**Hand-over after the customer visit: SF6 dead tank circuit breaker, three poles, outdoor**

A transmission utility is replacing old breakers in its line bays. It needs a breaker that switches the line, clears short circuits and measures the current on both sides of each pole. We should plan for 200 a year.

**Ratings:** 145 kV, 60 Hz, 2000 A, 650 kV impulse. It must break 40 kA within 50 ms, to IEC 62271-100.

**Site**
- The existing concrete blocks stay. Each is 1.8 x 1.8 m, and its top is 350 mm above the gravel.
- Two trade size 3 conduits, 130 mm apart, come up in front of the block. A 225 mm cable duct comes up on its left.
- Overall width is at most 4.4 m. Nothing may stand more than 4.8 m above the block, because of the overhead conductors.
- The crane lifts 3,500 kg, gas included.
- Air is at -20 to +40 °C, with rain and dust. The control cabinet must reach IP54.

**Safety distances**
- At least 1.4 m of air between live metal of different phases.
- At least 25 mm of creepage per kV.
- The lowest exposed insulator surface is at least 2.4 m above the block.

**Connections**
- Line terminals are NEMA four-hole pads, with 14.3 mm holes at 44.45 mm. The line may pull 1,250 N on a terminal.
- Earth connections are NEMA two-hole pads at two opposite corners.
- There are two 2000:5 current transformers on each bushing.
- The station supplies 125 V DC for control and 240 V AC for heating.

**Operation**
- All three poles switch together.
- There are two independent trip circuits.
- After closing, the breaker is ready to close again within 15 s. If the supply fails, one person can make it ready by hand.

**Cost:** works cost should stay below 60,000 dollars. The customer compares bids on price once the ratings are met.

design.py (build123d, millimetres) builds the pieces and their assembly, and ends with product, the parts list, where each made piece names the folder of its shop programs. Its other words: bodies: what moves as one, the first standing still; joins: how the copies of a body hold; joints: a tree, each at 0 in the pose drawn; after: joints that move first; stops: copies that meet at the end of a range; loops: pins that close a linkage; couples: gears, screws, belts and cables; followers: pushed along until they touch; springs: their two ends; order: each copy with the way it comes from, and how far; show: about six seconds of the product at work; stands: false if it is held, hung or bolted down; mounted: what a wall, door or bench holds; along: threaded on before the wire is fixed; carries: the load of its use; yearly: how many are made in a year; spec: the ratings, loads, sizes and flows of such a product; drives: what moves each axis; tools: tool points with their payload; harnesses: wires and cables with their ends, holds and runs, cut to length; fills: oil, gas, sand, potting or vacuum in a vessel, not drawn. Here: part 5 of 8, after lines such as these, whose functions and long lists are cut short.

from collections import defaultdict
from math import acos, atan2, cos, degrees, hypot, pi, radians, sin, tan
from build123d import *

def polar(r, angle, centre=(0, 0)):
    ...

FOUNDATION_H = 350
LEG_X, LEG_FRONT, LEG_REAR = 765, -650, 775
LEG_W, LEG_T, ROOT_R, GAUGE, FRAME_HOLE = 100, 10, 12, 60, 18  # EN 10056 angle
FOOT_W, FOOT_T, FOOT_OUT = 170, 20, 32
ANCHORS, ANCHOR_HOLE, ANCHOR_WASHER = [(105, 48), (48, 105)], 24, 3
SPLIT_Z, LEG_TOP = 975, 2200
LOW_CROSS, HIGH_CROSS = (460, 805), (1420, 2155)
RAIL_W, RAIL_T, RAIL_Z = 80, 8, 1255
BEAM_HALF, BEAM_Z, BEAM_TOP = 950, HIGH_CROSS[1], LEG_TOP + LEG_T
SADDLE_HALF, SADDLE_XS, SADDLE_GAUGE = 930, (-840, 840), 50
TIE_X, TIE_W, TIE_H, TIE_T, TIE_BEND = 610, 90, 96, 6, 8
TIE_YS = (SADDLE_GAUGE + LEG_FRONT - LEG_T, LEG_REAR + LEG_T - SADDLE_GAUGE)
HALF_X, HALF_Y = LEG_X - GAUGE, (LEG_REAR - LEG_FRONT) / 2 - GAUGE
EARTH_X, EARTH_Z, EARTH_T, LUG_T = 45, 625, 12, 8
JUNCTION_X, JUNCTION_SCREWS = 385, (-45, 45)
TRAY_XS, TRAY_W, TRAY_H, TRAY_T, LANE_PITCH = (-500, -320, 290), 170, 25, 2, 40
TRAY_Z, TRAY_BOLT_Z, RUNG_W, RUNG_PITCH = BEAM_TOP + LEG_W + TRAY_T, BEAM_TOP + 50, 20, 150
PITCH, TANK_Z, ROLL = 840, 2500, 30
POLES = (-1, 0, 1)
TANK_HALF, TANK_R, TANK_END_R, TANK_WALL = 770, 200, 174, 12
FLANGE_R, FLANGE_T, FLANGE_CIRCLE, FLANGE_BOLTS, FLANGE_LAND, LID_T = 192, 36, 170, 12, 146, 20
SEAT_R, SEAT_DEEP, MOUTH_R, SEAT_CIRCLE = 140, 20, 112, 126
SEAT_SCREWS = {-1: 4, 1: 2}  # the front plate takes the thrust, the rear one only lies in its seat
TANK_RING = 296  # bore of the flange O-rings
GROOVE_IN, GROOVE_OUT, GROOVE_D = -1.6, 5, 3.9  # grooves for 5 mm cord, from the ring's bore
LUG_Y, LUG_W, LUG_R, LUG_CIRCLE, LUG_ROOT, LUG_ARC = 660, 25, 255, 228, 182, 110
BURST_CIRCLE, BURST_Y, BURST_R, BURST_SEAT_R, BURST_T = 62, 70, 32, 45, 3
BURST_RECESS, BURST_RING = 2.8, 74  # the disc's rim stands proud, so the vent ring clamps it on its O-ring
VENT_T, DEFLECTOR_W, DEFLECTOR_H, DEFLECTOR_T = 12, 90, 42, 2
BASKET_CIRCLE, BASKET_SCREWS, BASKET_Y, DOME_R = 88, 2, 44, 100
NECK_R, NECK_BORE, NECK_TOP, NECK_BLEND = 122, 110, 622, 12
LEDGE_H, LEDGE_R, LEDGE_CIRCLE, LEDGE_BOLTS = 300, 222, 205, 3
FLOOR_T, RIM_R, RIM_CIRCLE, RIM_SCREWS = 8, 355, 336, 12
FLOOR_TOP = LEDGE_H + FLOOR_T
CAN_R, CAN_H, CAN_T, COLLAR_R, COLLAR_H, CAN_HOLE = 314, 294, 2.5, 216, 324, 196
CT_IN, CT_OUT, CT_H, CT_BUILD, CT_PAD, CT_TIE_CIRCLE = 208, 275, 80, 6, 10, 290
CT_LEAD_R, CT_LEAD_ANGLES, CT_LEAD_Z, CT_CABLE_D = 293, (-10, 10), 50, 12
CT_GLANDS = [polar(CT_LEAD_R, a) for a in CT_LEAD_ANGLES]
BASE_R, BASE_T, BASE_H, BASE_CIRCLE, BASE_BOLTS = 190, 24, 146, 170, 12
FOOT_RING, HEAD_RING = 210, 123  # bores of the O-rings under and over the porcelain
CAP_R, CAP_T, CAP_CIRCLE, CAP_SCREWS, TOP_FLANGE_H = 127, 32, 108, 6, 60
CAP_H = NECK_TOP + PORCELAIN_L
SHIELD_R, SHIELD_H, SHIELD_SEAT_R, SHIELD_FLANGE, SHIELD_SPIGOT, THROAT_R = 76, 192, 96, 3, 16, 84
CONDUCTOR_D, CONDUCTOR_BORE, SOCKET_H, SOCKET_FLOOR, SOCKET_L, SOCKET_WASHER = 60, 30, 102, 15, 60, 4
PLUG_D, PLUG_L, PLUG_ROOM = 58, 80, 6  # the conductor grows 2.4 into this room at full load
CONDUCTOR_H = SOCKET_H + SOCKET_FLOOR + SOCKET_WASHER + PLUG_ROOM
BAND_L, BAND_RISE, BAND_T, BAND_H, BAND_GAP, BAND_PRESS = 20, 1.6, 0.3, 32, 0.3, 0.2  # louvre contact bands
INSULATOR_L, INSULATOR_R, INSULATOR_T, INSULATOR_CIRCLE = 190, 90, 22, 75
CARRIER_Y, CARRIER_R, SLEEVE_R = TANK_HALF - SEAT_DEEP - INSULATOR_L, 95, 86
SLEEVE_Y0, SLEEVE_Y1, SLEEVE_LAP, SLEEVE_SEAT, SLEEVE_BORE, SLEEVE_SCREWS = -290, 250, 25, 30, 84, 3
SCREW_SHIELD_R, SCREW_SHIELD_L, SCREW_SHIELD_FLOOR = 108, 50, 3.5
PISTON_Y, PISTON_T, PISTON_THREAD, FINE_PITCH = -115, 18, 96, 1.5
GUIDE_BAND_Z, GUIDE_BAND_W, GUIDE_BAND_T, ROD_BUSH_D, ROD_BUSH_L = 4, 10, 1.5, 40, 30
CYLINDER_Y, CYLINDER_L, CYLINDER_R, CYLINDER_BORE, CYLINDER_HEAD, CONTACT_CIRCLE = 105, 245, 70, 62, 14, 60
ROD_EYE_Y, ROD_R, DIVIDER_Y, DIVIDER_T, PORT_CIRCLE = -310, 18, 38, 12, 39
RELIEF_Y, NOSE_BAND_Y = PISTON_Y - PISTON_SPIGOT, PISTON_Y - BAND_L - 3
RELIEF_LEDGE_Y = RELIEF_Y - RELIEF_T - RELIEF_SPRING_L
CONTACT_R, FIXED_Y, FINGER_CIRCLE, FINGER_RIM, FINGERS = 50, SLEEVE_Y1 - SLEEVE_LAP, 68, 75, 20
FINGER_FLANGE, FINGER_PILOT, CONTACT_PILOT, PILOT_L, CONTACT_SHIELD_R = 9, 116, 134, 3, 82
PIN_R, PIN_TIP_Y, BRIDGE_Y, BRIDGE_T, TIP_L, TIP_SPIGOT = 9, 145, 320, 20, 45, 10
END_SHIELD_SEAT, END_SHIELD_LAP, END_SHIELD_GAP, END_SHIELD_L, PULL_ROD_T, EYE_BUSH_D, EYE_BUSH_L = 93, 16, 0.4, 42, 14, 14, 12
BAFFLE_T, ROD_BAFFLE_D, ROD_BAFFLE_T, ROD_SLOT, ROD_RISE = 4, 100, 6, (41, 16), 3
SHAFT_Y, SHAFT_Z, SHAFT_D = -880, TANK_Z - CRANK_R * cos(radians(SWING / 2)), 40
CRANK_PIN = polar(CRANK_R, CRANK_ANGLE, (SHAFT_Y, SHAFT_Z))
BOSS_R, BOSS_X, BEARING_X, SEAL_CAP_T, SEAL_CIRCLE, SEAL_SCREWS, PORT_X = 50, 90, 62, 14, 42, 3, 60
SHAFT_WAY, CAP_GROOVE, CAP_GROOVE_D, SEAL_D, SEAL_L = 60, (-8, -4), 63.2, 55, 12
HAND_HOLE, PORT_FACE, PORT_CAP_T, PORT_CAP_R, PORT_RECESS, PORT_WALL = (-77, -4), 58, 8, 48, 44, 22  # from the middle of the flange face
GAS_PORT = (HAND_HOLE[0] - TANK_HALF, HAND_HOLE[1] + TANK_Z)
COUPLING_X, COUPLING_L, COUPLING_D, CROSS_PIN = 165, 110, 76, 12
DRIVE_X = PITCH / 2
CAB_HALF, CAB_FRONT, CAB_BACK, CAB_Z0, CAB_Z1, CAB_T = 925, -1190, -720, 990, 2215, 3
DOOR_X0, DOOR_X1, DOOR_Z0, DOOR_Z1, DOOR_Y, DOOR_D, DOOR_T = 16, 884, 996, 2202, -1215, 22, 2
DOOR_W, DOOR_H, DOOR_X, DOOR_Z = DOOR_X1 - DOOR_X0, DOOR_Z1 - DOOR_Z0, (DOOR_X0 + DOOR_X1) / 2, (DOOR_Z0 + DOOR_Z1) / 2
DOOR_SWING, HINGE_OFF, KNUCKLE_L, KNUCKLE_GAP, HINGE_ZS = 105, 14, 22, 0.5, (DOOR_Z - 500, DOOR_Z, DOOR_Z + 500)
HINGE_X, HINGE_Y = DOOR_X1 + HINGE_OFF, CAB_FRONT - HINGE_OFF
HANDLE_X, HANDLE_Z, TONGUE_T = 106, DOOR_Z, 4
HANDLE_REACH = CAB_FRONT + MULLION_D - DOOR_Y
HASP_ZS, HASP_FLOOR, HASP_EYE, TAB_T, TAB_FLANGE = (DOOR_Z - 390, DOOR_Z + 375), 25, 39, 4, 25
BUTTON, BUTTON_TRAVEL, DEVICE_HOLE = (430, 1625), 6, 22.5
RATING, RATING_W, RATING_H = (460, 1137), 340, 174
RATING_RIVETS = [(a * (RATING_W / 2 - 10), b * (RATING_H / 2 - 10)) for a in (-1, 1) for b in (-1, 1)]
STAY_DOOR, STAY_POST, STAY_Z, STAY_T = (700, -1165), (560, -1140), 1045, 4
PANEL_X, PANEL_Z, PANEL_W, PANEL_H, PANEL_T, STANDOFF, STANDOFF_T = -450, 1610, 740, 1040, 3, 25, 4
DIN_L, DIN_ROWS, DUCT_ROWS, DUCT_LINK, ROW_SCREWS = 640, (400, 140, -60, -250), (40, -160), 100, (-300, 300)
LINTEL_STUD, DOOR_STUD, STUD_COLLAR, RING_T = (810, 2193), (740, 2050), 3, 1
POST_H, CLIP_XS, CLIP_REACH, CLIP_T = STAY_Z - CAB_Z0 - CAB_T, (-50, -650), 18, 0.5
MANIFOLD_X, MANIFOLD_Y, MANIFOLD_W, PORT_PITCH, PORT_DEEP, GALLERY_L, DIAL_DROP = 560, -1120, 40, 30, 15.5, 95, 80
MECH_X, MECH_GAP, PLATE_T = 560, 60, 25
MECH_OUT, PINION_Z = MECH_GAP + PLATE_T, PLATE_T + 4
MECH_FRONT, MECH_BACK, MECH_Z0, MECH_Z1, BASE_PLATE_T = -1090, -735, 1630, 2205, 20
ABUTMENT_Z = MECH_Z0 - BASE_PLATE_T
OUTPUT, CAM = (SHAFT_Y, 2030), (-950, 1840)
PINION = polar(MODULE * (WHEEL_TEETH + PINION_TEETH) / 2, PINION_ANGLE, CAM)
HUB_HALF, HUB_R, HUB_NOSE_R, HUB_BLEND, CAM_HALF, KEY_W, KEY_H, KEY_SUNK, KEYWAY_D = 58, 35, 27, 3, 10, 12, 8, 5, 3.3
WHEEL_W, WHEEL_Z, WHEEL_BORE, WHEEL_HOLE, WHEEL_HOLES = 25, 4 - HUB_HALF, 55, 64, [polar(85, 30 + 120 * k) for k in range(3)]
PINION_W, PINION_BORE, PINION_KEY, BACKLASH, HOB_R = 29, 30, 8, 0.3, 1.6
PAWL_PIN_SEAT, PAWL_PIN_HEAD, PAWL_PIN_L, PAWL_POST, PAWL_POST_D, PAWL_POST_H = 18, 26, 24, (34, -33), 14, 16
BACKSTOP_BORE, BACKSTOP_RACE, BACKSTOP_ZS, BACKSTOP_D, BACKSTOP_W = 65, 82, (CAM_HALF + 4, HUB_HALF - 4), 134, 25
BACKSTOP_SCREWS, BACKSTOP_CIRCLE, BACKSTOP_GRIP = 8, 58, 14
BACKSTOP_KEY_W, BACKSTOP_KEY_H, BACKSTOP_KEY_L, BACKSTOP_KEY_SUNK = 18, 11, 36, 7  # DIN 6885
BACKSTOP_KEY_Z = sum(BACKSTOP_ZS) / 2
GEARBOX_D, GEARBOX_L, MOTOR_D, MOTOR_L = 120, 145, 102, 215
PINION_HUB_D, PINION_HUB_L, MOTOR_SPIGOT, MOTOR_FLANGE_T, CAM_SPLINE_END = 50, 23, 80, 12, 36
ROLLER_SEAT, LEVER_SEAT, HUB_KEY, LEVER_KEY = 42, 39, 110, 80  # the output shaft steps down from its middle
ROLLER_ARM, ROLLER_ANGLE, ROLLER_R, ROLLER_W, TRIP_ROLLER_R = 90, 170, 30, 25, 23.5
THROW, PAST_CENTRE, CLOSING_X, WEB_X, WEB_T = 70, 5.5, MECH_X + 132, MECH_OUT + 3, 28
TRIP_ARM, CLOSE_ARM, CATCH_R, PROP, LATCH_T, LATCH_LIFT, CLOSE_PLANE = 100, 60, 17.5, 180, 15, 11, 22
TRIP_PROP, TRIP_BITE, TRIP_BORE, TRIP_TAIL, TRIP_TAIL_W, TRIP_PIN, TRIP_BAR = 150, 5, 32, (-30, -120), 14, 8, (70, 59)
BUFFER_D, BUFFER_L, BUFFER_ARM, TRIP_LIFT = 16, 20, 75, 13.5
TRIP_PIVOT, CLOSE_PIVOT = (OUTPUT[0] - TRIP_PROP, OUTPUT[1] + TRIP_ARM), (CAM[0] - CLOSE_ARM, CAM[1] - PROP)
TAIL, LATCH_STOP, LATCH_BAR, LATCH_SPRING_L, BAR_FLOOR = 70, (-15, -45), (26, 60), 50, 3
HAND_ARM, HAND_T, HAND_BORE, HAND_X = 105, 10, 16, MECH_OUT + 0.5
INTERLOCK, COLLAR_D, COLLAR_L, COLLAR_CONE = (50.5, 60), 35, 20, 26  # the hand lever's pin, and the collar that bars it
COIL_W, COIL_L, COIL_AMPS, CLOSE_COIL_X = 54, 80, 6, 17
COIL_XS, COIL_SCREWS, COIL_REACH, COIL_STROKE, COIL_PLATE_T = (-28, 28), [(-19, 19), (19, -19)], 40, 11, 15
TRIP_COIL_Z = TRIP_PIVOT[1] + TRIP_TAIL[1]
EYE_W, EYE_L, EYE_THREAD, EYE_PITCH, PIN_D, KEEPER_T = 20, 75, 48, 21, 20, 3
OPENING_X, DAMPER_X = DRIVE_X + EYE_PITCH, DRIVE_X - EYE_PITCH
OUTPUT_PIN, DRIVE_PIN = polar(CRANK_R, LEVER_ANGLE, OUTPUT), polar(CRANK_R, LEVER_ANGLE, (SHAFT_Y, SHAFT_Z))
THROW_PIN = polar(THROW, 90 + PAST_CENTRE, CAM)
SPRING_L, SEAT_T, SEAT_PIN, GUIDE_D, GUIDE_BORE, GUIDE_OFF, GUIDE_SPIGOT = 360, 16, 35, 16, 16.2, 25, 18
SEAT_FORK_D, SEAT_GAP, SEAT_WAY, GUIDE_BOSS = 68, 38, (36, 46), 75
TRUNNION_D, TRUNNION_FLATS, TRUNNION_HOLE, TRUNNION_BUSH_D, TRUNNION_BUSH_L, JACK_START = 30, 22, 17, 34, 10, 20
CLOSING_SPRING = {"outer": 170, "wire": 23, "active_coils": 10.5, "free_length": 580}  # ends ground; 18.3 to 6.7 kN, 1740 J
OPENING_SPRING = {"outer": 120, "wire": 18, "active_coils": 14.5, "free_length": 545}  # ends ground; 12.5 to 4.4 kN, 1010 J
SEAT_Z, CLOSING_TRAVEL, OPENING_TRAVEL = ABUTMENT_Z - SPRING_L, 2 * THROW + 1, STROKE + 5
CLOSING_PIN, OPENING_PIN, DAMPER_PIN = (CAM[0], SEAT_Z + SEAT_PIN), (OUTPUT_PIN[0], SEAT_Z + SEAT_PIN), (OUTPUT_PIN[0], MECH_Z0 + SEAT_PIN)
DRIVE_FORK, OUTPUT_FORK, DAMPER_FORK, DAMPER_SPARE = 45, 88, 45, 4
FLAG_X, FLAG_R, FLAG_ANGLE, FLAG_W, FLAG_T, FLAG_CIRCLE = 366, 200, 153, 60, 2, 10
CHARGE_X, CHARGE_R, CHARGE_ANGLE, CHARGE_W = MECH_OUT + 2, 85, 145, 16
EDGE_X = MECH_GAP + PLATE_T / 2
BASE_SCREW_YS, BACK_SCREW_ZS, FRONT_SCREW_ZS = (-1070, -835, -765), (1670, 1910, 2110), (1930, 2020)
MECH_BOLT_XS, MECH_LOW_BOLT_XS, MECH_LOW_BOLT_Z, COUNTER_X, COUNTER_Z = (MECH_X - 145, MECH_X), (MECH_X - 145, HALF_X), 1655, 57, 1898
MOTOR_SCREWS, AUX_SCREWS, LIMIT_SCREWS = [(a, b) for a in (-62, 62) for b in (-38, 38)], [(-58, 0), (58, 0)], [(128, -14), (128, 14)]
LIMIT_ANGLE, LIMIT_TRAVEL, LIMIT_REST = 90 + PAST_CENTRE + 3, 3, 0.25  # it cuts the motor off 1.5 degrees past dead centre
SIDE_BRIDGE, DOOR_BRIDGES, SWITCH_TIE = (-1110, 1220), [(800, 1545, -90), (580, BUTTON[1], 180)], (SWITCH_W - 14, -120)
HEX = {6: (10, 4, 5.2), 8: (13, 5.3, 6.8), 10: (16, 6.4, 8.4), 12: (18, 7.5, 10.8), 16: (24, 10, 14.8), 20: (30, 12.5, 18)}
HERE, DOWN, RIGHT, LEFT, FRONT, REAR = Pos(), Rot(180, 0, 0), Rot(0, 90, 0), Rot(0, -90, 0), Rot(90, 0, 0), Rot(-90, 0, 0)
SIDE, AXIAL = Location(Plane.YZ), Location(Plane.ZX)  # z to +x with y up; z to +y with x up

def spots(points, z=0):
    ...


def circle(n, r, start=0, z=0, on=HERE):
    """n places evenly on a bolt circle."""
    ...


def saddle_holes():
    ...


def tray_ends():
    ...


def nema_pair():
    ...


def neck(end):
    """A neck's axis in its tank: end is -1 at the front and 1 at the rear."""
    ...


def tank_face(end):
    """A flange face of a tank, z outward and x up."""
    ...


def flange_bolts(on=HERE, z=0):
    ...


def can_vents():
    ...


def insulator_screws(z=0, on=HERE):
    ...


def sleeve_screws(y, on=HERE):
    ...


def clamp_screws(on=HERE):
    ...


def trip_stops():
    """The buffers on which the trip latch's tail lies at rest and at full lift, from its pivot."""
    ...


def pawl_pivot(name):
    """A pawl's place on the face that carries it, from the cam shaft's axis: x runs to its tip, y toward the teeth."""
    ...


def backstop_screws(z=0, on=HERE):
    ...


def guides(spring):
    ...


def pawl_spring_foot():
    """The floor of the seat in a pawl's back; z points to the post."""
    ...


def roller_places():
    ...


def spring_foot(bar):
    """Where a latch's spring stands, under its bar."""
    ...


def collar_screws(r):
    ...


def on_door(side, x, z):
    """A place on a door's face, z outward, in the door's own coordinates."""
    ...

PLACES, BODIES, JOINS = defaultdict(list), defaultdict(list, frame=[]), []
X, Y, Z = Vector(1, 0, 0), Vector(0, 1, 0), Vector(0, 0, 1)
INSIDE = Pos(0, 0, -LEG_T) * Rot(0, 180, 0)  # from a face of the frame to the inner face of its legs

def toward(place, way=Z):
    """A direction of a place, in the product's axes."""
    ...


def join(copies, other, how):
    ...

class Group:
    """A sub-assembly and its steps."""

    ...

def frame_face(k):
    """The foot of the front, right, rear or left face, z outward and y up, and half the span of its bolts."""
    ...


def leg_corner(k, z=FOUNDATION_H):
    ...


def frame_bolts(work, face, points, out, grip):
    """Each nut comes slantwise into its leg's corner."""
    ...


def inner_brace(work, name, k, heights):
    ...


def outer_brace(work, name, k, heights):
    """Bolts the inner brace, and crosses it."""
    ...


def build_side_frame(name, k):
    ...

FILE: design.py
def build_frame(work):
    right, left = build_side_frame("right side frame", 1), build_side_frame("left side frame", 3)
    work.take(left)
    for k in (0, 2):
        inner_brace(work, "Front brace", k, LOW_CROSS)
        work.put("Cross rail", frame_face(k)[0] * Pos(0, RAIL_Z, 0) * INSIDE, travel=20)
    work.put("Mechanism rail", frame_face(0)[0] * Pos(0, MECH_LOW_BOLT_Z, 0) * INSIDE, travel=20)
    frame_bolts(work, frame_face(0)[0], [(-HALF_X, MECH_LOW_BOLT_Z)], 0, 2 * LEG_T)
    work.take(right, X, 200)
    for k in (0, 2):
        outer_brace(work, "Front brace", k, LOW_CROSS)
        frame_bolts(work, frame_face(k)[0], [(-HALF_X, RAIL_Z), (HALF_X, RAIL_Z)], 0, LEG_T + RAIL_T)
    rail = PLACES["Cross rail"][1]
    work.put("Junction box", rail * Pos(JUNCTION_X, 0, RAIL_T), travel=100)
    work.bolts(8, 20, [rail * Pos(JUNCTION_X + u, 0, 0) * DOWN for u in JUNCTION_SCREWS])
    for k, heel, saddle in ((0, LEG_FRONT - LEG_T, -LUG_Y), (2, LEG_REAR + LEG_T, LUG_Y + LUG_W)):
        work.put("Beam", Pos(0, heel, BEAM_TOP) * Rot(0, 0, 90 * k), travel=120)
        frame_bolts(work, frame_face(k)[0], [(-HALF_X, BEAM_Z), (HALF_X, BEAM_Z)], LEG_T, 2 * LEG_T)
        work.put("Saddle", Pos(0, saddle, BEAM_TOP))
        for x in SADDLE_XS:
            head = [Pos(x, saddle + SADDLE_GAUGE, BEAM_TOP + LEG_T)]
            work.bolts(16, 45, head)
            work.nuts(16, head, 2 * LEG_T, LEG_W)
    for s in (-1, 1):
        work.put("Top tie", Pos(s * TIE_X, sum(TIE_YS) / 2, LEG_TOP) * Rot(0, 0, -90 * s), -Z, 200, then=[1500 * Y])
        heads = [Pos(s * TIE_X, y, BEAM_TOP + LEG_T) for y in TIE_YS]
        work.bolts(16, 45, heads)
        work.nuts(16, heads, 2 * LEG_T + TIE_T, LEG_W)
    work.put("Cable tray", [Pos(x, 0, TRAY_Z) for x in TRAY_XS], travel=LEG_W)
    for y, facing in zip(tray_ends(), (REAR, FRONT)):
        work.bolts(8, 12, [Pos(x, y, TRAY_BOLT_Z) * facing * Pos(0, 0, TRAY_T) for x in TRAY_XS])
    for n in range(4):
        work.put("Anchor", [leg_corner(n) * p for p in spots(ANCHORS, 50)], -Z)
        for place in spots(ANCHORS, FOOT_T):
            work.put("Anchor nut", leg_corner(n) * place, travel=31, then=[toward(leg_corner(n), X + Y) * 150])
    earth, pad = Group("earth lead"), PLACES["Earth pad"][0]
    lug = earth.put("Earth lug", pad * Pos(0, 0, EARTH_T))
    join(earth.put("Earth lead", Pos(LEG_X + EARTH_T + 12, LEG_FRONT + EARTH_X, FOUNDATION_H), -Z), lug, "crimp")
    work.take(earth, X)
    heads = [pad * Pos(0, 0, EARTH_T + LUG_T) * p for p in nema_pair()]
    work.bolts(12, 45, heads)
    work.nuts(12, heads, EARTH_T + LUG_T + LEG_T, 20, [(Y - X) * 100])


def pole(k):
    return Pos(k * PITCH, 0, TANK_Z) * Rot(0, k * ROLL, 0)


def side_on(x, point, angle=0):
    """A place for a piece that is sketched in (y, z)."""
    return Pos(x, *point) * SIDE * Rot(0, 0, angle)


def build_interrupter(k):
    n = k + 2
    rolled = lambda y: pole(k) * AXIAL * Pos(0, 0, y)
    upright = lambda y: Pos(k * PITCH, y, TANK_Z) * AXIAL

    def valve(group, seat, name):
        group.put("Valve plate", seat, travel=100, body=f"{name} valve {n}")
        group.put("Valve screw", circle(2, PORT_CIRCLE, on=seat), travel=12)

    moving = Group(f"moving contact {n}", f"contacts {n}")
    rod = moving.put("Actuating rod", upright(CYLINDER_Y))
    moving.put("Chamber divider", upright(DIVIDER_Y), travel=100)
    valve(moving, upright(DIVIDER_Y + DIVIDER_T), "transfer")
    moving.put("Puffer cylinder", upright(CYLINDER_Y), travel=300)
    tulip = Group(f"tulip {n}", moving.body)
    join(tulip.put("Tulip holder", upright(CYLINDER_Y)), tulip.put("Tulip", upright(CYLINDER_Y)), "braze")
    moving.take(tulip, Y)
    moving.put("Auxiliary nozzle", upright(CYLINDER_Y), travel=100)
    moving.put("Main nozzle", upright(CYLINDER_Y), travel=120)
    moving.put("Main contact", upright(CYLINDER_Y), travel=200)
    moving.screws(6, 25, circle(6, CONTACT_CIRCLE, on=upright(CYLINDER_Y + 13)))
    link = Group(f"pull rod {n}", f"pull rod {n}")
    strap = link.put("Pull rod", side_on(k * PITCH, CRANK_PIN))
    join(link.put("Eye bush", [side_on(k * PITCH - EYE_BUSH_L / 2, eye) for eye in (CRANK_PIN, (ROD_EYE_Y, TANK_Z))]), strap, "press")
    moving.take(link, -Y)
    eye = side_on(k * PITCH, (ROD_EYE_Y, TANK_Z))
    moving.circlip(eye * DOWN, rod)
    moving.link_pin(eye, rod)

    fixed = Group(f"fixed contact {n}")
    fixed.put("Fixed carrier", rolled(0))
    pin = Group(f"arcing pin {n}")
    join(pin.put("Arcing pin", rolled(BRIDGE_Y)), pin.put("Arcing tip", rolled(PIN_TIP_Y), -Z), "braze")
    fixed.take(pin, -Y, 180)
    fixed.put("Nut M16", rolled(BRIDGE_Y + BRIDGE_T), travel=230)
    fixed.put("Finger ring", rolled(FIXED_Y), -Z, 100)
    fixed.screws(6, 20, circle(6, FINGER_CIRCLE, on=rolled(FIXED_Y - FINGER_FLANGE) * DOWN))
    fixed.put("Contact shield", rolled(FIXED_Y), -Z, 100)

    unit = Group(f"interrupter {n}")
    carrier_casting = unit.put("Moving side carrier", rolled(0))
    unit.put("Sliding contact", rolled(NOSE_BAND_Y))
    unit.put("Relief spring", rolled(RELIEF_LEDGE_Y))
    unit.put("Relief valve", rolled(RELIEF_Y) * DOWN, -Z, body=f"relief valve {n}")
    piston = Group(f"piston {n}")
    join(piston.put("Piston", rolled(PISTON_Y)), piston.put("Rod bush", rolled(RELIEF_Y + 1)), "press")
    piston.put("Guide band", rolled(PISTON_Y + GUIDE_BAND_Z), in_place="wound")
    unit.take(piston, Y)
    valve(unit, rolled(PISTON_Y + PISTON_T), "refill")
    unit.take(moving, Y, 760)
    unit.put("Insulating tube", rolled(SLEEVE_Y0), travel=600)
    laps = [rolled(SLEEVE_Y0 + SLEEVE_LAP / 2), rolled(SLEEVE_Y1 - SLEEVE_LAP / 2)]
    for lap in laps:
        unit.put("Screw shield", lap, travel=620)
    unit.take(fixed, Y, 180)
    for lap in laps:
        for place in sleeve_screws(0, lap):
            unit.screws(8, 25, [place * Pos(0, 0, SCREW_SHIELD_FLOOR)])
    front, rear = [pole(k) * tank_face(end) * Pos(0, 0, CARRIER_Y - TANK_HALF) for end in (-1, 1)]
    unit.put("Rod baffle", upright(-CARRIER_Y), -Z, 300)
    unit.put("Support insulator", front, travel=300)
    unit.round_about("Insulator screw", insulator_screws(INSULATOR_T, front), 42)
    join(unit.put("End shield", front, travel=220), carrier_casting, "press")
    unit.put("Exhaust shield", rear, travel=60)
    unit.put("Support insulator", rear * Pos(0, 0, BAFFLE_T), travel=100)
    unit.round_about("Insulator screw", insulator_screws(BAFFLE_T + INSULATOR_T, rear), 64)
    unit.put("Support plate", pole(k) * tank_face(-1) * Pos(0, 0, -SEAT_DEEP), travel=100)
    unit.round_about("Insulator screw", insulator_screws(INSULATOR_T, rolled(SEAT_DEEP - TANK_HALF)), 42)
    return unit


def on_shaft(x):
    return side_on(x, (SHAFT_Y, SHAFT_Z))


def build_crank_housing(k):
    unit, centre = Group(f"crank housing {k + 2}"), on_shaft(k * PITCH)
    housing = unit.put("Crank housing", Pos(k * PITCH, -TANK_HALF, TANK_Z))
    lever = Group(f"bell crank {k + 2}", "pole shaft")
    crank = lever.put("Bell crank", centre)
    lever.circlip(side_on(k * PITCH, CRANK_PIN) * DOWN, crank)
    unit.take(lever, path=[14 * Z, 160 * Y])
    shaft = unit.put("Outer shaft" if k else "Middle shaft", centre * DOWN if k < 0 else centre, -Z, 270, "pole shaft")
    join(unit.put("Coiled pin", centre * RIGHT * Pos(0, 0, -30), Z, 150, "pole shaft"), crank, "press")
    for s in (-1, 1):
        out = centre if s > 0 else centre * DOWN
        join(unit.put("Pole roller race", out * Pos(0, 0, BEARING_X), Z, DRIVE_X, "pole shaft"), shaft, "press")
        join(unit.put("Pole roller bearing", out * Pos(0, 0, BEARING_X), Z, DRIVE_X), housing, "press")
        cap, face = Group(f"cap {k + 2}{'ab'[s > 0]}"), out * Pos(0, 0, BOSS_X)
        body = cap.put("Blind cap" if s == k else "Seal cap", face)
        cap.put("O-ring 63x3", face * Pos(0, 0, sum(CAP_GROOVE) / 2), -Z, 12)
        if s != k:
            join(cap.put("Shaft seal", face * Pos(0, 0, -SEAL_L), -Z), body, "press")
        unit.take(cap, s * X, DRIVE_X)
        unit.screws(6, 20, circle(SEAL_SCREWS, SEAL_CIRCLE, 60, 8, face))
    return unit


def ct_floor_place(k, end):
    """The glands face the middle pole, and on that pole to the left."""
    return pole(k) * neck(end) * Rot(0, 0, 180 * (k >= 0)) * Pos(0, 0, LEDGE_H)


def fit_bushing(unit, k, end):
    axis, floor, n = pole(k) * neck(end), ct_floor_place(k, end), f"{k + 2}{'ab'[end > 0]}"
    at, up = lambda h: axis * Pos(0, 0, h), toward(axis)
    socket = Group(f"socket {n}")
    socket.put("Socket", at(SOCKET_H))
    socket.put("Socket spring", at(SOCKET_H + BAND_H))
    unit.take(socket, up, NECK_TOP)
    unit.put("Socket screw", at(SOCKET_H + SOCKET_FLOOR), travel=NECK_TOP)

    unit.put("CT floor", *((floor, Z) if k < 0 else (floor * Pos(0, 0, FLOOR_T) * DOWN, -Z)), 340)  # turned over, it serves the other hand
    unit.bolts(10, 25, circle(LEDGE_BOLTS, LEDGE_CIRCLE, 90, FLOOR_TOP, axis))
    unit.put("Gland", [floor * p * DOWN for p in spots(CT_GLANDS)], travel=12)
    for j in range(2):
        h = FLOOR_TOP + j * (CT_PAD + CT_H)
        ct = Group(f"current transformer {n}{j + 1}")
        core = ct.put("CT core", at(h + CT_PAD + CT_BUILD))
        winding = ct.put("CT winding", floor * Pos(0, 0, h + CT_PAD - LEDGE_H) * Rot(0, 0, CT_LEAD_ANGLES[j]), in_place="wound")
        join(core + ct.put("CT pad", at(h), -Z), winding, "glue")
        unit.take(ct, up, 340)
    clamp = floor * Pos(0, 0, FLOOR_T + 2 * (CT_PAD + CT_H))
    unit.put("CT clamp", clamp, travel=120)
    unit.bolts(8, 200, circle(3, CT_TIE_CIRCLE, 60, CT_PAD, clamp))

    join(unit.put("Earth shield", at(NECK_TOP - SHIELD_FLANGE)), [f"Tank-{k + 2}"], "press")
    unit.put(f"O-ring {FOOT_RING}x5", at(NECK_TOP - GROOVE_D / 2))
    shell = Group(f"bushing {n}")
    porcelain = shell.put("Porcelain", at(NECK_TOP))
    for flange, cement in ((shell.put("Base flange", at(NECK_TOP), -Z, 160), shell.put("Base cement", at(NECK_TOP), in_place="poured")),
                           (shell.put("Top flange", at(CAP_H), Z, 80), shell.put("Top cement", at(CAP_H - TOP_FLANGE_H), in_place="poured"))):
        join(porcelain + flange, cement, "glue")
    unit.take(shell, up, 220)
    unit.round_about("Bolt M12x50", circle(BASE_BOLTS, BASE_CIRCLE, 15, BASE_T, at(NECK_TOP)), 52)
    unit.put(f"O-ring {HEAD_RING}x5", at(CAP_H + GROOVE_D / 2))
    stem = Group(f"conductor {n}")
    cap, tube = stem.put("Terminal cap", at(CAP_H)), stem.put("Conductor", at(CONDUCTOR_H + PLUG_L), -Z)
    join(cap + stem.put("Conductor plug", at(CONDUCTOR_H), -Z), tube, "weld")
    unit.take(stem, up, CAP_H)
    unit.screws(10, 40, circle(CAP_SCREWS, CAP_CIRCLE, 30, CAP_T - 10, at(CAP_H)))

    cover = unit.put("CT cover", at(FLOOR_TOP), travel=CAP_H)
    unit.bolts(8, 12, circle(RIM_SCREWS, RIM_CIRCLE, 15, CAN_T, at(FLOOR_TOP)))
    join(unit.put("Vent plug", [at(FLOOR_TOP) * p for p in can_vents()], travel=10), cover, "snap")
    join(unit.put("Weather seal", at(FLOOR_TOP + COLLAR_H), travel=CAP_H), cover, "glue")


def build_pole(k):
    unit, front, rear = Group(f"pole {k + 2}"), pole(k) * tank_face(-1), pole(k) * tank_face(1)
    unit.put("Tank", pole(k))
    unit.take(build_interrupter(k), -Y, 2 * TANK_HALF)
    unit.put("Guide plate", rear * Pos(0, 0, -SEAT_DEEP))
    for end, face in ((-1, front), (1, rear)):
        unit.screws(10, 25, circle(SEAT_SCREWS[end], SEAT_CIRCLE, 0, -11, face))
        unit.put(f"O-ring {TANK_RING}x5", face * Pos(0, 0, -GROOVE_D / 2), travel=80)
    lid = Group(f"rear cover {k + 2}")
    lid.put("Rear cover", rear)
    seat = rear * Pos(0, 0, BURST_Y - BURST_RECESS)
    lid.put(f"O-ring {BURST_RING}x5", seat * Pos(0, 0, -GROOVE_D / 2))
    lid.put("Rupture disc", seat)
    lid.put("Vent ring", seat * Pos(0, 0, BURST_T))
    vent = seat * Pos(0, 0, BURST_T + VENT_T) * Rot(0, 0, -45 if k < 0 else 45)
    lid.put("Deflector", vent)
    lid.screws(8, 25, circle(2, BURST_CIRCLE, 0, DEFLECTOR_T, vent) + circle(2, BURST_CIRCLE, 90, on=vent))
    basket = rear * Pos(0, 0, BASKET_Y) * DOWN
    lid.put("Desiccant", basket)
    lid.screws(6, 12, circle(BASKET_SCREWS, BASKET_CIRCLE, 0, 2, basket))
    unit.take(lid, Y)
    unit.take(build_crank_housing(k), -Y, 80)
    unit.round_about("Bolt M16x45", flange_bolts(front, LID_T), 47)
    unit.bolts(16, 45, flange_bolts(rear, LID_T))
    unit.link_pin(side_on(k * PITCH, CRANK_PIN), [f"Bell crank-{k + 2}"], "pole shaft")
    cap, face = Group(f"port cap {k + 2}"), side_on(k * PITCH + PORT_FACE, GAS_PORT)
    cap.put("Port cap", face)
    cap.put("O-ring 63x3", face * Pos(0, 0, sum(CAP_GROOVE) / 2), -Z, 12)
    unit.take(cap, X)
    unit.screws(6, 20, circle(SEAL_SCREWS, SEAL_CIRCLE, 60, PORT_CAP_T, face))
    unit.put("Gas valve", side_on(k * PITCH + PORT_X, GAS_PORT), travel=12)
    for end in (-1, 1):
        fit_bushing(unit, k, end)
    return unit


def mount_poles(work):
    """Each outer pole is coupled, and so lined up by its shaft, while it still hangs from the crane; the play of the lugs' bolts takes up the frame's errors."""
    poles, slit_down = {k: build_pole(k) for k in POLES}, Rot(0, 0, -90)

    def bolt_down(k):
        holes = saddle_holes()[2 * k + 2:2 * k + 4]
        heads = [Pos(x, y + LEG_T, z) * REAR for x, z in holes for y in (-LUG_Y, LUG_Y + LUG_W)]
        work.put("Bolt M16x35", heads, Z, *((37,) if k else (140, None, [-300 * Z])))

    work.take(poles[0], Z, 100)
    bolt_down(0)
    for s in (-1, 1):
        hubs = on_shaft(s * COUPLING_X) * slit_down, on_shaft(s * DRIVE_X) * (HERE if s > 0 else slit_down)
        inner = work.put("Coupling", hubs[0], s * Z, 80, "pole shaft")
        link = work.put("Link shaft", on_shaft(s * (COUPLING_X + DRIVE_X) / 2), s * Z, 80, "pole shaft")
        outer = work.put("Drive lever" if s > 0 else "Coupling", hubs[1], s * Z, 80, "pole shaft")
        work.take(poles[s], s * X, 600)
        for hub, place, shaft in zip((inner, outer), hubs, ("Middle shaft-1", f"Outer shaft-{1 + (s > 0)}")):
            work.screws(8, 30, clamp_screws(place), "pole shaft")
            join([*link, shaft], hub, "clamp")
        bolt_down(s)


def tie(name, x, a, b, boot=None, collar=None):
    """A rod with what is threaded on it and the lock nut of its near eye, and the places of its two ends, each with x toward the other."""
    span = hypot(b[0] - a[0], b[1] - a[1])
    near = side_on(x, a, degrees(atan2(b[1] - a[1], b[0] - a[0])))
    unit = Group(name.lower(), name.lower())
    rod = unit.put(name, near * RIGHT * Pos(0, 0, EYE_THREAD))
    if boot:
        join(unit.put("Rod boot", boot, travel=400), rod, "press")
    if collar:
        unit.put("Interlock collar", collar, travel=400)
        for place in collar_screws(16):
            unit.put("Set screw M6x8", collar * place, travel=12)
    unit.put("Nut M16", rod_nut(near, EYE_L), -Z)
    return unit, near, near * Pos(span, 0, 0) * Rot(0, 0, 180)


def rod_nut(end, distance):
    return end * RIGHT * Pos(0, 0, distance) * Rot(0, 0, 30)


def fit_spring(unit, name, spring, travel, rod, eye, pivot):
    """With its crank down, the rod is screwed in unloaded. The free spring and its seat hang on the rod's tail while the guides go in; the jack nut then draws the trunnion up to the set nut."""
    seat, body, down = Pos(pivot.position - SEAT_PIN * Z), f"{name.lower()} seat", toward(eye, X)
    rod.put("Nut M16", rod_nut(pivot, TRUNNION_FLATS / 2), -Z, 140)
    unit.take(rod, down, 480)
    pack = Group(f"{name.lower()} spring", body)
    dish = pack.put(f"{name} seat", seat)
    for facing in (HERE, DOWN):
        join(pack.put("Trunnion bush", pivot * facing * Pos(0, 0, SEAT_GAP / 2)), dish, "press")
    pack.put("Trunnion", pivot, travel=80, body=rod.body)
    pack.put(f"{name} spring", seat, Z, 100, "frame")
    unit.take(pack, down, 480)
    unit.put(f"{name} guide", [seat * Pos(0, 0, SPRING_L) * p * DOWN for p in guides(spring)], travel=420)
    for k in range(2):
        unit.put("Nut M16", rod_nut(pivot * Rot(0, 0, 180), TRUNNION_FLATS / 2 + k * HEX[16][2]), Z, 110, rod.body)
    unit.put("Guide nut", [seat * p * Pos(0, 0, -SEAT_T - travel) * DOWN for p in guides(spring)], travel=20)


def fit_pawl(unit, name, face, carrier):
    """The pawl is pushed back against its spring, and its pin is pressed in through it."""
    pivot = face * pawl_pivot(name)
    post = unit.put("Pawl post", pivot * Pos(*PAWL_POST))
    unit.put("Pawl spring", pivot * pawl_spring_foot(), -Z, 10, then=[60 * X])
    unit.put(f"{name} pawl", pivot, Y, 10, f"{name.lower()} pawl", [60 * X])
    join(post + unit.put(f"{name} pawl pin", pivot), carrier, "press")

def build_mechanism():
    unit = Group("mechanism")
    cam, output = side_on(MECH_X, CAM, 90 + PAST_CENTRE), side_on(MECH_X, OUTPUT)
    key = lambda shaft, z, d: shaft * Pos(d / 2 - KEY_SUNK, 0, z) * RIGHT
    journal = lambda shaft, facing: shaft * facing * Pos(0, 0, HUB_HALF)
    right = unit.put("Right plate", side_on(MECH_X + MECH_GAP, CAM))
    trip, close = side_on(MECH_X, TRIP_PIVOT), side_on(MECH_X, CLOSE_PIVOT, 90)

    def bearings(group, cheek, facing, of_cam):
        join(group.put(of_cam, journal(cam, facing), -Z) + group.put("Roller bearing", journal(output, facing), -Z), cheek, "press")
        join(group.put("Needle bearing", [pivot * facing * Pos(0, 0, MECH_GAP) for pivot in (trip, close)], -Z), cheek, "press")

    bearings(unit, right, HERE, "Roller bearing")
    unit.put("Backstop", PLACES["Right plate"][0], -Z)
    unit.screws(10, 25, backstop_screws(BACKSTOP_GRIP, PLACES["Right plate"][0]))
    race = unit.put("Roller race", journal(cam, HERE), -Z, body="cam shaft")  # a tube backs it while the shaft is pressed in
    crank = unit.put("Cam shaft", cam, Z, 180, "cam shaft")
    join(race, crank, "press")
    disc = Group("cam", "cam shaft")
    hub = disc.put("Cam", cam)
    disc.put("Backstop key", cam * Pos(BACKSTOP_BORE / 2 - BACKSTOP_KEY_SUNK, 0, BACKSTOP_KEY_Z) * RIGHT, travel=12)
    join(disc.put("Backstop race", cam), hub, "press")
    disc.put("Close roller", cam * Pos(*polar(CLOSE_ARM, 90 - PAST_CENTRE), CAM_HALF))
    unit.take(disc, -X, 150)
    lever = Group("roller lever", "output shaft")
    shaft = lever.put("Output shaft", output)
    lever.put(f"Key 12x8x{HUB_KEY}", key(output, 0, ROLLER_SEAT), travel=12)
    cheeks = lever.put("Roller lever", output, travel=150)
    join(cheeks + lever.put("Roller race", journal(output, HERE)) + lever.put("Roller race", journal(output, DOWN), travel=150), shaft, "press")
    for roller, place in zip(("Cam roller", "Trip roller"), roller_places()):
        lever.put(roller, output * place * Pos(0, 0, -ROLLER_W / 2), Y, 120)
        join(lever.put("Dowel 20x50", output * place * Pos(0, 0, -25)), cheeks, "press")
    unit.take(lever, -X, 170)
    latches = (("trip latch", "Trip latch", "Trip shaft", trip, 0, TRIP_BAR), ("close latch", "Latch", "Latch shaft", close, CLOSE_PLANE, LATCH_BAR))
    for name, prop_name, shaft_name, pivot, off, bar in latches:
        latch = Group(name, name)
        prop = latch.put(prop_name, pivot * Pos(0, 0, off))
        join(latch.put(shaft_name, pivot, -Z, 120), prop, "press")
        if pivot is trip:
            join(latch.put("Dowel 8x70", pivot * Pos(*TRIP_TAIL, -35)), prop, "press")
        unit.take(latch, -X, 170, turn={"at": pivot.position, "axis": X, "angle": 25})
        unit.put("Latch spring", pivot * Pos(0, 0, off) * spring_foot(bar), travel=10)
        unit.put("Spring bar", pivot * Pos(*bar), Y, 40)
        unit.screws(8, 40, [pivot * Pos(*bar, MECH_OUT)])
    unit.put("Ratchet", cam, -Z, 200, "cam shaft")
    winder = Group("charging wheel", "charging wheel")
    wheel = winder.put("Charging wheel", cam)
    join(winder.put("Wheel bush", cam * Pos(0, 0, WHEEL_Z)), wheel, "press")
    fit_pawl(winder, "Drive", cam * Pos(0, 0, WHEEL_Z + WHEEL_W), wheel)
    unit.take(winder, -X, 200)
    unit.put("Thrust washer", cam * Pos(0, 0, -HUB_HALF), -Z, body="cam shaft")
    join(unit.put("Small roller race", journal(cam, DOWN), body="cam shaft"), crank, "glue")

    left, motor = Group("left plate"), side_on(MECH_X - MECH_OUT, PINION)
    cheek = left.put("Left plate", side_on(MECH_X - MECH_GAP, CAM))
    bearings(left, cheek, DOWN, "Small roller bearing")
    fit_pawl(left, "Holding", PLACES["Left plate"][0], cheek)
    unit.take(left, -X, 200)
    charger = Group("charging motor")
    charger.put("Gearmotor", motor)
    spindle = charger.also("Gearmotor shaft", motor, "pinion")
    join(charger.put("Pinion", motor * Pos(0, 0, PINION_Z), body="pinion"), spindle, "press")
    charger.put("Pinion screw", motor * Pos(0, 0, PINION_Z + PINION_W), body="pinion")
    unit.screws(8, 40, [bar * Pos(0, 0, -MECH_OUT) * DOWN for bar in PLACES["Spring bar"]])
    for stop in spots(trip_stops()):
        buffer = unit.put("Latch buffer", trip * stop * Pos(0, 0, -BUFFER_L / 2), travel=30, then=[-100 * Y])
        pin = unit.put("Stop pin", trip * stop * Pos(0, 0, -80), travel=170)
        join(buffer + right, pin, "press")
    join(unit.put("Stop pin", close * Pos(*LATCH_STOP, -80), travel=170), right, "press")
    hand, stub = Group("hand lever", "close latch"), side_on(MECH_X - HAND_X - HAND_T, CLOSE_PIVOT)
    grip = hand.put("Hand lever", stub)
    join(hand.put("Dowel 10x40", stub * Pos(*INTERLOCK, HAND_T - 40), -Z) + ["Latch shaft-1"], grip, "press")
    unit.take(hand, -X, 20)
    charge = side_on(MECH_X - CHARGE_X, CAM, CHARGE_ANGLE)
    unit.put("Charge flag", charge, -Z, body="cam shaft")
    unit.screws(5, 12, circle(2, FLAG_CIRCLE, 0, FLAG_T, charge * DOWN), "cam shaft")

    base, coil = Group("base plate"), Pos(MECH_X + CLOSE_COIL_X, CLOSE_PIVOT[0] + TAIL, ABUTMENT_Z)
    base.put("Base plate", Pos(MECH_X, CAM[0], ABUTMENT_Z))
    base.put("Coil", coil, -Z)
    base.also("Plunger", coil, "close plunger")
    base.screws(5, 30, [coil * p for p in spots(COIL_SCREWS, BASE_PLATE_T)])
    foot = base.put("Damper foot", Pos(DAMPER_X, DAMPER_PIN[0], MECH_Z0))
    base.screws(8, 25, [Pos(DAMPER_X, DAMPER_PIN[0] + s * 35, MECH_Z0 + 10) for s in (-1, 1)])
    unit.take(base, -Z, 80)
    unit.bolts(12, 45, [Pos(MECH_X + s * EDGE_X, y, ABUTMENT_Z) * DOWN for s in (-1, 1) for y in BASE_SCREW_YS])
    unit.put("Back plate", Pos(MECH_X, CAB_BACK - CAB_T, MECH_Z0) * FRONT, -Z)
    unit.put("Sunk screw M12x30", [Pos(MECH_X + s * EDGE_X, CAB_BACK - CAB_T, z) * REAR for s in (-1, 1) for z in BACK_SCREW_ZS], travel=32)

    trips, plate = Group("trip coils"), Pos(MECH_X, MECH_FRONT, TRIP_COIL_Z) * FRONT
    trips.put("Coil plate", plate)
    for n, x in enumerate(COIL_XS, 1):
        coil = plate * Pos(x, 0, COIL_PLATE_T) * DOWN
        trips.put("Coil", coil, -Z)
        trips.also("Plunger", coil, f"trip plunger {n}")
        trips.screws(5, 25, [coil * p for p in spots(COIL_SCREWS, COIL_PLATE_T)])
    counter = Pos(MECH_X + COUNTER_X, MECH_FRONT - COIL_PLATE_T, COUNTER_Z) * FRONT
    trips.put("Counter", counter)
    trips.screws(5, 12, circle(2, 36, 0, 3, counter))
    unit.take(trips, -Y)
    unit.put("Position scale", plate * Pos(0, 0, COIL_PLATE_T))
    unit.screws(8, 30, [plate * Pos(s * EDGE_X, z - TRIP_COIL_Z, COIL_PLATE_T + FLAG_T * (s < 0)) for s in (-1, 1) for z in FRONT_SCREW_ZS])

    unit.put("Auxiliary switch", output * Pos(0, 0, MECH_OUT))
    unit.also("Auxiliary rotor", output * Pos(0, 0, MECH_OUT), "output shaft")
    unit.screws(6, 16, [output * p for p in spots(AUX_SCREWS, MECH_OUT + 6)])
    limit = side_on(MECH_X, CAM, LIMIT_ANGLE)
    unit.put("Limit switch", limit * Pos(LIMIT_SCREWS[0][0], 0, MECH_OUT))
    unit.also("Limit plunger", limit * Pos(THROW + 25 - LIMIT_REST, 0, MECH_OUT + 14) * RIGHT, "limit plunger")
    unit.screws(4, 30, [limit * p for p in spots(LIMIT_SCREWS, MECH_OUT + 24)])

    unit.put(f"Key 12x8x{LEVER_KEY}", key(output, DRIVE_X - MECH_X, LEVER_SEAT), travel=12, body="output shaft")
    fork = unit.put("Output lever", side_on(DRIVE_X, OUTPUT), -Z, 110, "output shaft")
    join(fork, shaft, "press")
    unit.put("Damper", side_on(DAMPER_X, DAMPER_PIN, 90), X, 12, "damper", [-140 * Y])
    unit.also("Damper rod", side_on(DAMPER_X, OUTPUT_PIN, -90), "damper rod")
    join(unit.put("Dowel 20x45", side_on(DAMPER_X - DAMPER_FORK / 2, DAMPER_PIN), -Z), foot, "press")
    collar = Pos(OPENING_X, OPENING_PIN[0], CLOSE_PIVOT[1] + INTERLOCK[1] - COLLAR_L / 2)
    boot = Pos(DRIVE_X, DRIVE_PIN[0], CAB_Z1 + 2)
    (drive, drive_eye, drive_top), (opening, opening_eye, opening_pivot), (closing, closing_eye, closing_pivot) = (
        tie("Drive rod", DRIVE_X, OUTPUT_PIN, DRIVE_PIN, boot=boot), tie("Opening rod", OPENING_X, OUTPUT_PIN, OPENING_PIN, collar=collar), tie("Closing rod", CLOSING_X, THROW_PIN, CLOSING_PIN))
    drive.put("Nut M16", rod_nut(drive_top, EYE_L), -Z)
    drive.put("Rod eye", drive_top, -X)
    unit.put("Rod eye", drive_eye, Y, body=drive.body)
    unit.put("Rod eye", opening_eye, -Y, body=opening.body)
    join(unit.put("Dowel 20x90", side_on(DRIVE_X - 45, OUTPUT_PIN), -Z, 100, "output shaft"), fork, "press")
    unit.put("Crank eye", closing_eye, body=closing.body)
    unit.keeper(side_on(CLOSING_X + EYE_PITCH / 2, THROW_PIN), "cam shaft")
    fit_spring(unit, "Opening", OPENING_SPRING, OPENING_TRAVEL, opening, opening_eye, opening_pivot)
    fit_spring(unit, "Closing", CLOSING_SPRING, CLOSING_TRAVEL, closing, closing_eye, closing_pivot)
    unit.take(charger, -X, 200)
    for a, b in MOTOR_SCREWS:
        unit.put("Screw M8x30", motor * Pos(a, b, -MOTOR_FLANGE_T) * DOWN, travel=40, then=[b * Z, -(GEARBOX_L + GEARBOX_D) * X])
    flag = side_on(FLAG_X, OUTPUT, FLAG_ANGLE)
    unit.put("Position flag", flag, -Z, body="output shaft")
    unit.screws(5, 12, circle(2, FLAG_CIRCLE, 0, FLAG_T, flag * DOWN), "output shaft")
    return unit, drive


def hinges(side, angle=0):
    return [Pos(side * HINGE_X, HINGE_Y, z) * Rot(0, 0, angle) for z in HINGE_ZS]


def on_wall(x, z, angle=0):
    """The top of a standoff on the back wall."""
    return Pos(x, CAB_BACK - CAB_T - STANDOFF, z) * FRONT * Rot(0, 0, angle)


def side_bridge():
    return Pos(CAB_HALF - CAB_T - STANDOFF, *SIDE_BRIDGE) * LEFT


def clip_posts():
    return [Pos(x, MANIFOLD_Y + CLIP_REACH, CAB_Z1 + POST_H) for x in CLIP_XS]


def door_bridges():
    return [Pos(x, DOOR_Y + DOOR_T + STANDOFF, z) * REAR * Rot(0, 0, angle) for x, z, angle in DOOR_BRIDGES]


def build_door(side):
    hand = HANDS[side]
    unit, leaf = Group(f"{hand} door", f"{hand} door"), Pos(side * DOOR_X, DOOR_Y, DOOR_Z)
    pan = unit.put(f"{hand.title()} door", leaf)
    join(unit.put("Hinge knuckle", hinges(side, 90 + 90 * side), -X), pan, "weld")
    join(unit.put("Stay lug", Pos(side * STAY_DOOR[0], STAY_DOOR[1], STAY_Z), Y), pan, "weld")
    join(unit.put("Hasp tab", [Pos(0, CAB_FRONT - HASP_EYE, z + side * (TAB_T + 1)) * Rot(0, 90 - 90 * side, 0) for z in HASP_ZS], -Y), pan, "weld")
    join(unit.put("Earth stud", Pos(side * DOOR_STUD[0], DOOR_Y + DOOR_T, DOOR_STUD[1]) * REAR), pan, "weld")
    join(unit.put("Door gasket", Pos(side * DOOR_X, CAB_FRONT, DOOR_Z) * FRONT, -Z), pan, "glue")
    lock = leaf * on_door(side, side * HANDLE_X, HANDLE_Z)
    unit.put("Handle boss", lock)
    unit.also("Handle", lock, f"{hand} handle")
    unit.put("Ring nut M22", lock * Pos(0, 0, -DOOR_T) * DOWN)
    unit.put("Tongue", lock * Pos(0, 0, -HANDLE_REACH - TONGUE_T) * Rot(0, 0, 90 + 90 * side), -Z, body=f"{hand} handle")
    unit.bolts(6, 12, [lock * Pos(0, 0, -HANDLE_REACH - TONGUE_T) * DOWN], body=f"{hand} handle")
    if side > 0:
        button, plate = leaf * on_door(side, *BUTTON), leaf * on_door(side, *RATING)
        join(unit.put("Standoff", door_bridges()), pan, "weld")
        unit.put("Button guard", button)
        unit.put("Trip button body", button * Pos(0, 0, 2))
        unit.also("Trip button", button * Pos(0, 0, 2), "trip button")
        unit.put("Ring nut M22", button * Pos(0, 0, -DOOR_T) * DOWN)
        unit.put("Rating plate", plate)
        unit.put("Rivet", [plate * p for p in spots(RATING_RIVETS, 1)], travel=10)
    return unit


def build_panel(panel):
    """From the top: the CTs' terminals, the mechanism's terminals, the switchgear, and the terminals for the station, doors and heaters."""
    unit = Group("control panel")
    unit.put("Control panel", panel)
    unit.put("Wire duct", [panel * Pos(0, y, PANEL_T) for y in DUCT_ROWS])
    unit.screws(5, 12, [panel * Pos(x, y, PANEL_T + 2) for x in ROW_SCREWS for y in DUCT_ROWS])
    rows = [{"Shorting strip": range(-80, 221, 100)}, {"Cabinet lamp": [-100], "Terminal strip": [240, 60]},
            {"Contactor": [-280], "Miniature breaker": range(-220, -59, 40), "Thermostat": [-20], "Relay": [280, 200, 160, 20, 240, 60]},
            {"Terminal strip": [-140, 240, 120, 0], "Earth terminal": [-70]}]
    for y, row in zip(DIN_ROWS, rows):
        rail = unit.put("DIN rail", panel * Pos(0, y, PANEL_T))
        unit.screws(5, 12, [panel * Pos(x, y, PANEL_T + 1) for x in ROW_SCREWS])
        devices = {x: unit.place(name, panel * Pos(x, y, PANEL_T + 7.5)) for name, xs in row.items() for x in xs}
        for x in sorted(devices):
            unit.steps.append({"put": devices[x], "from": X, "travel": DIN_L})
            join(devices[x], rail, "clamp")
    return unit
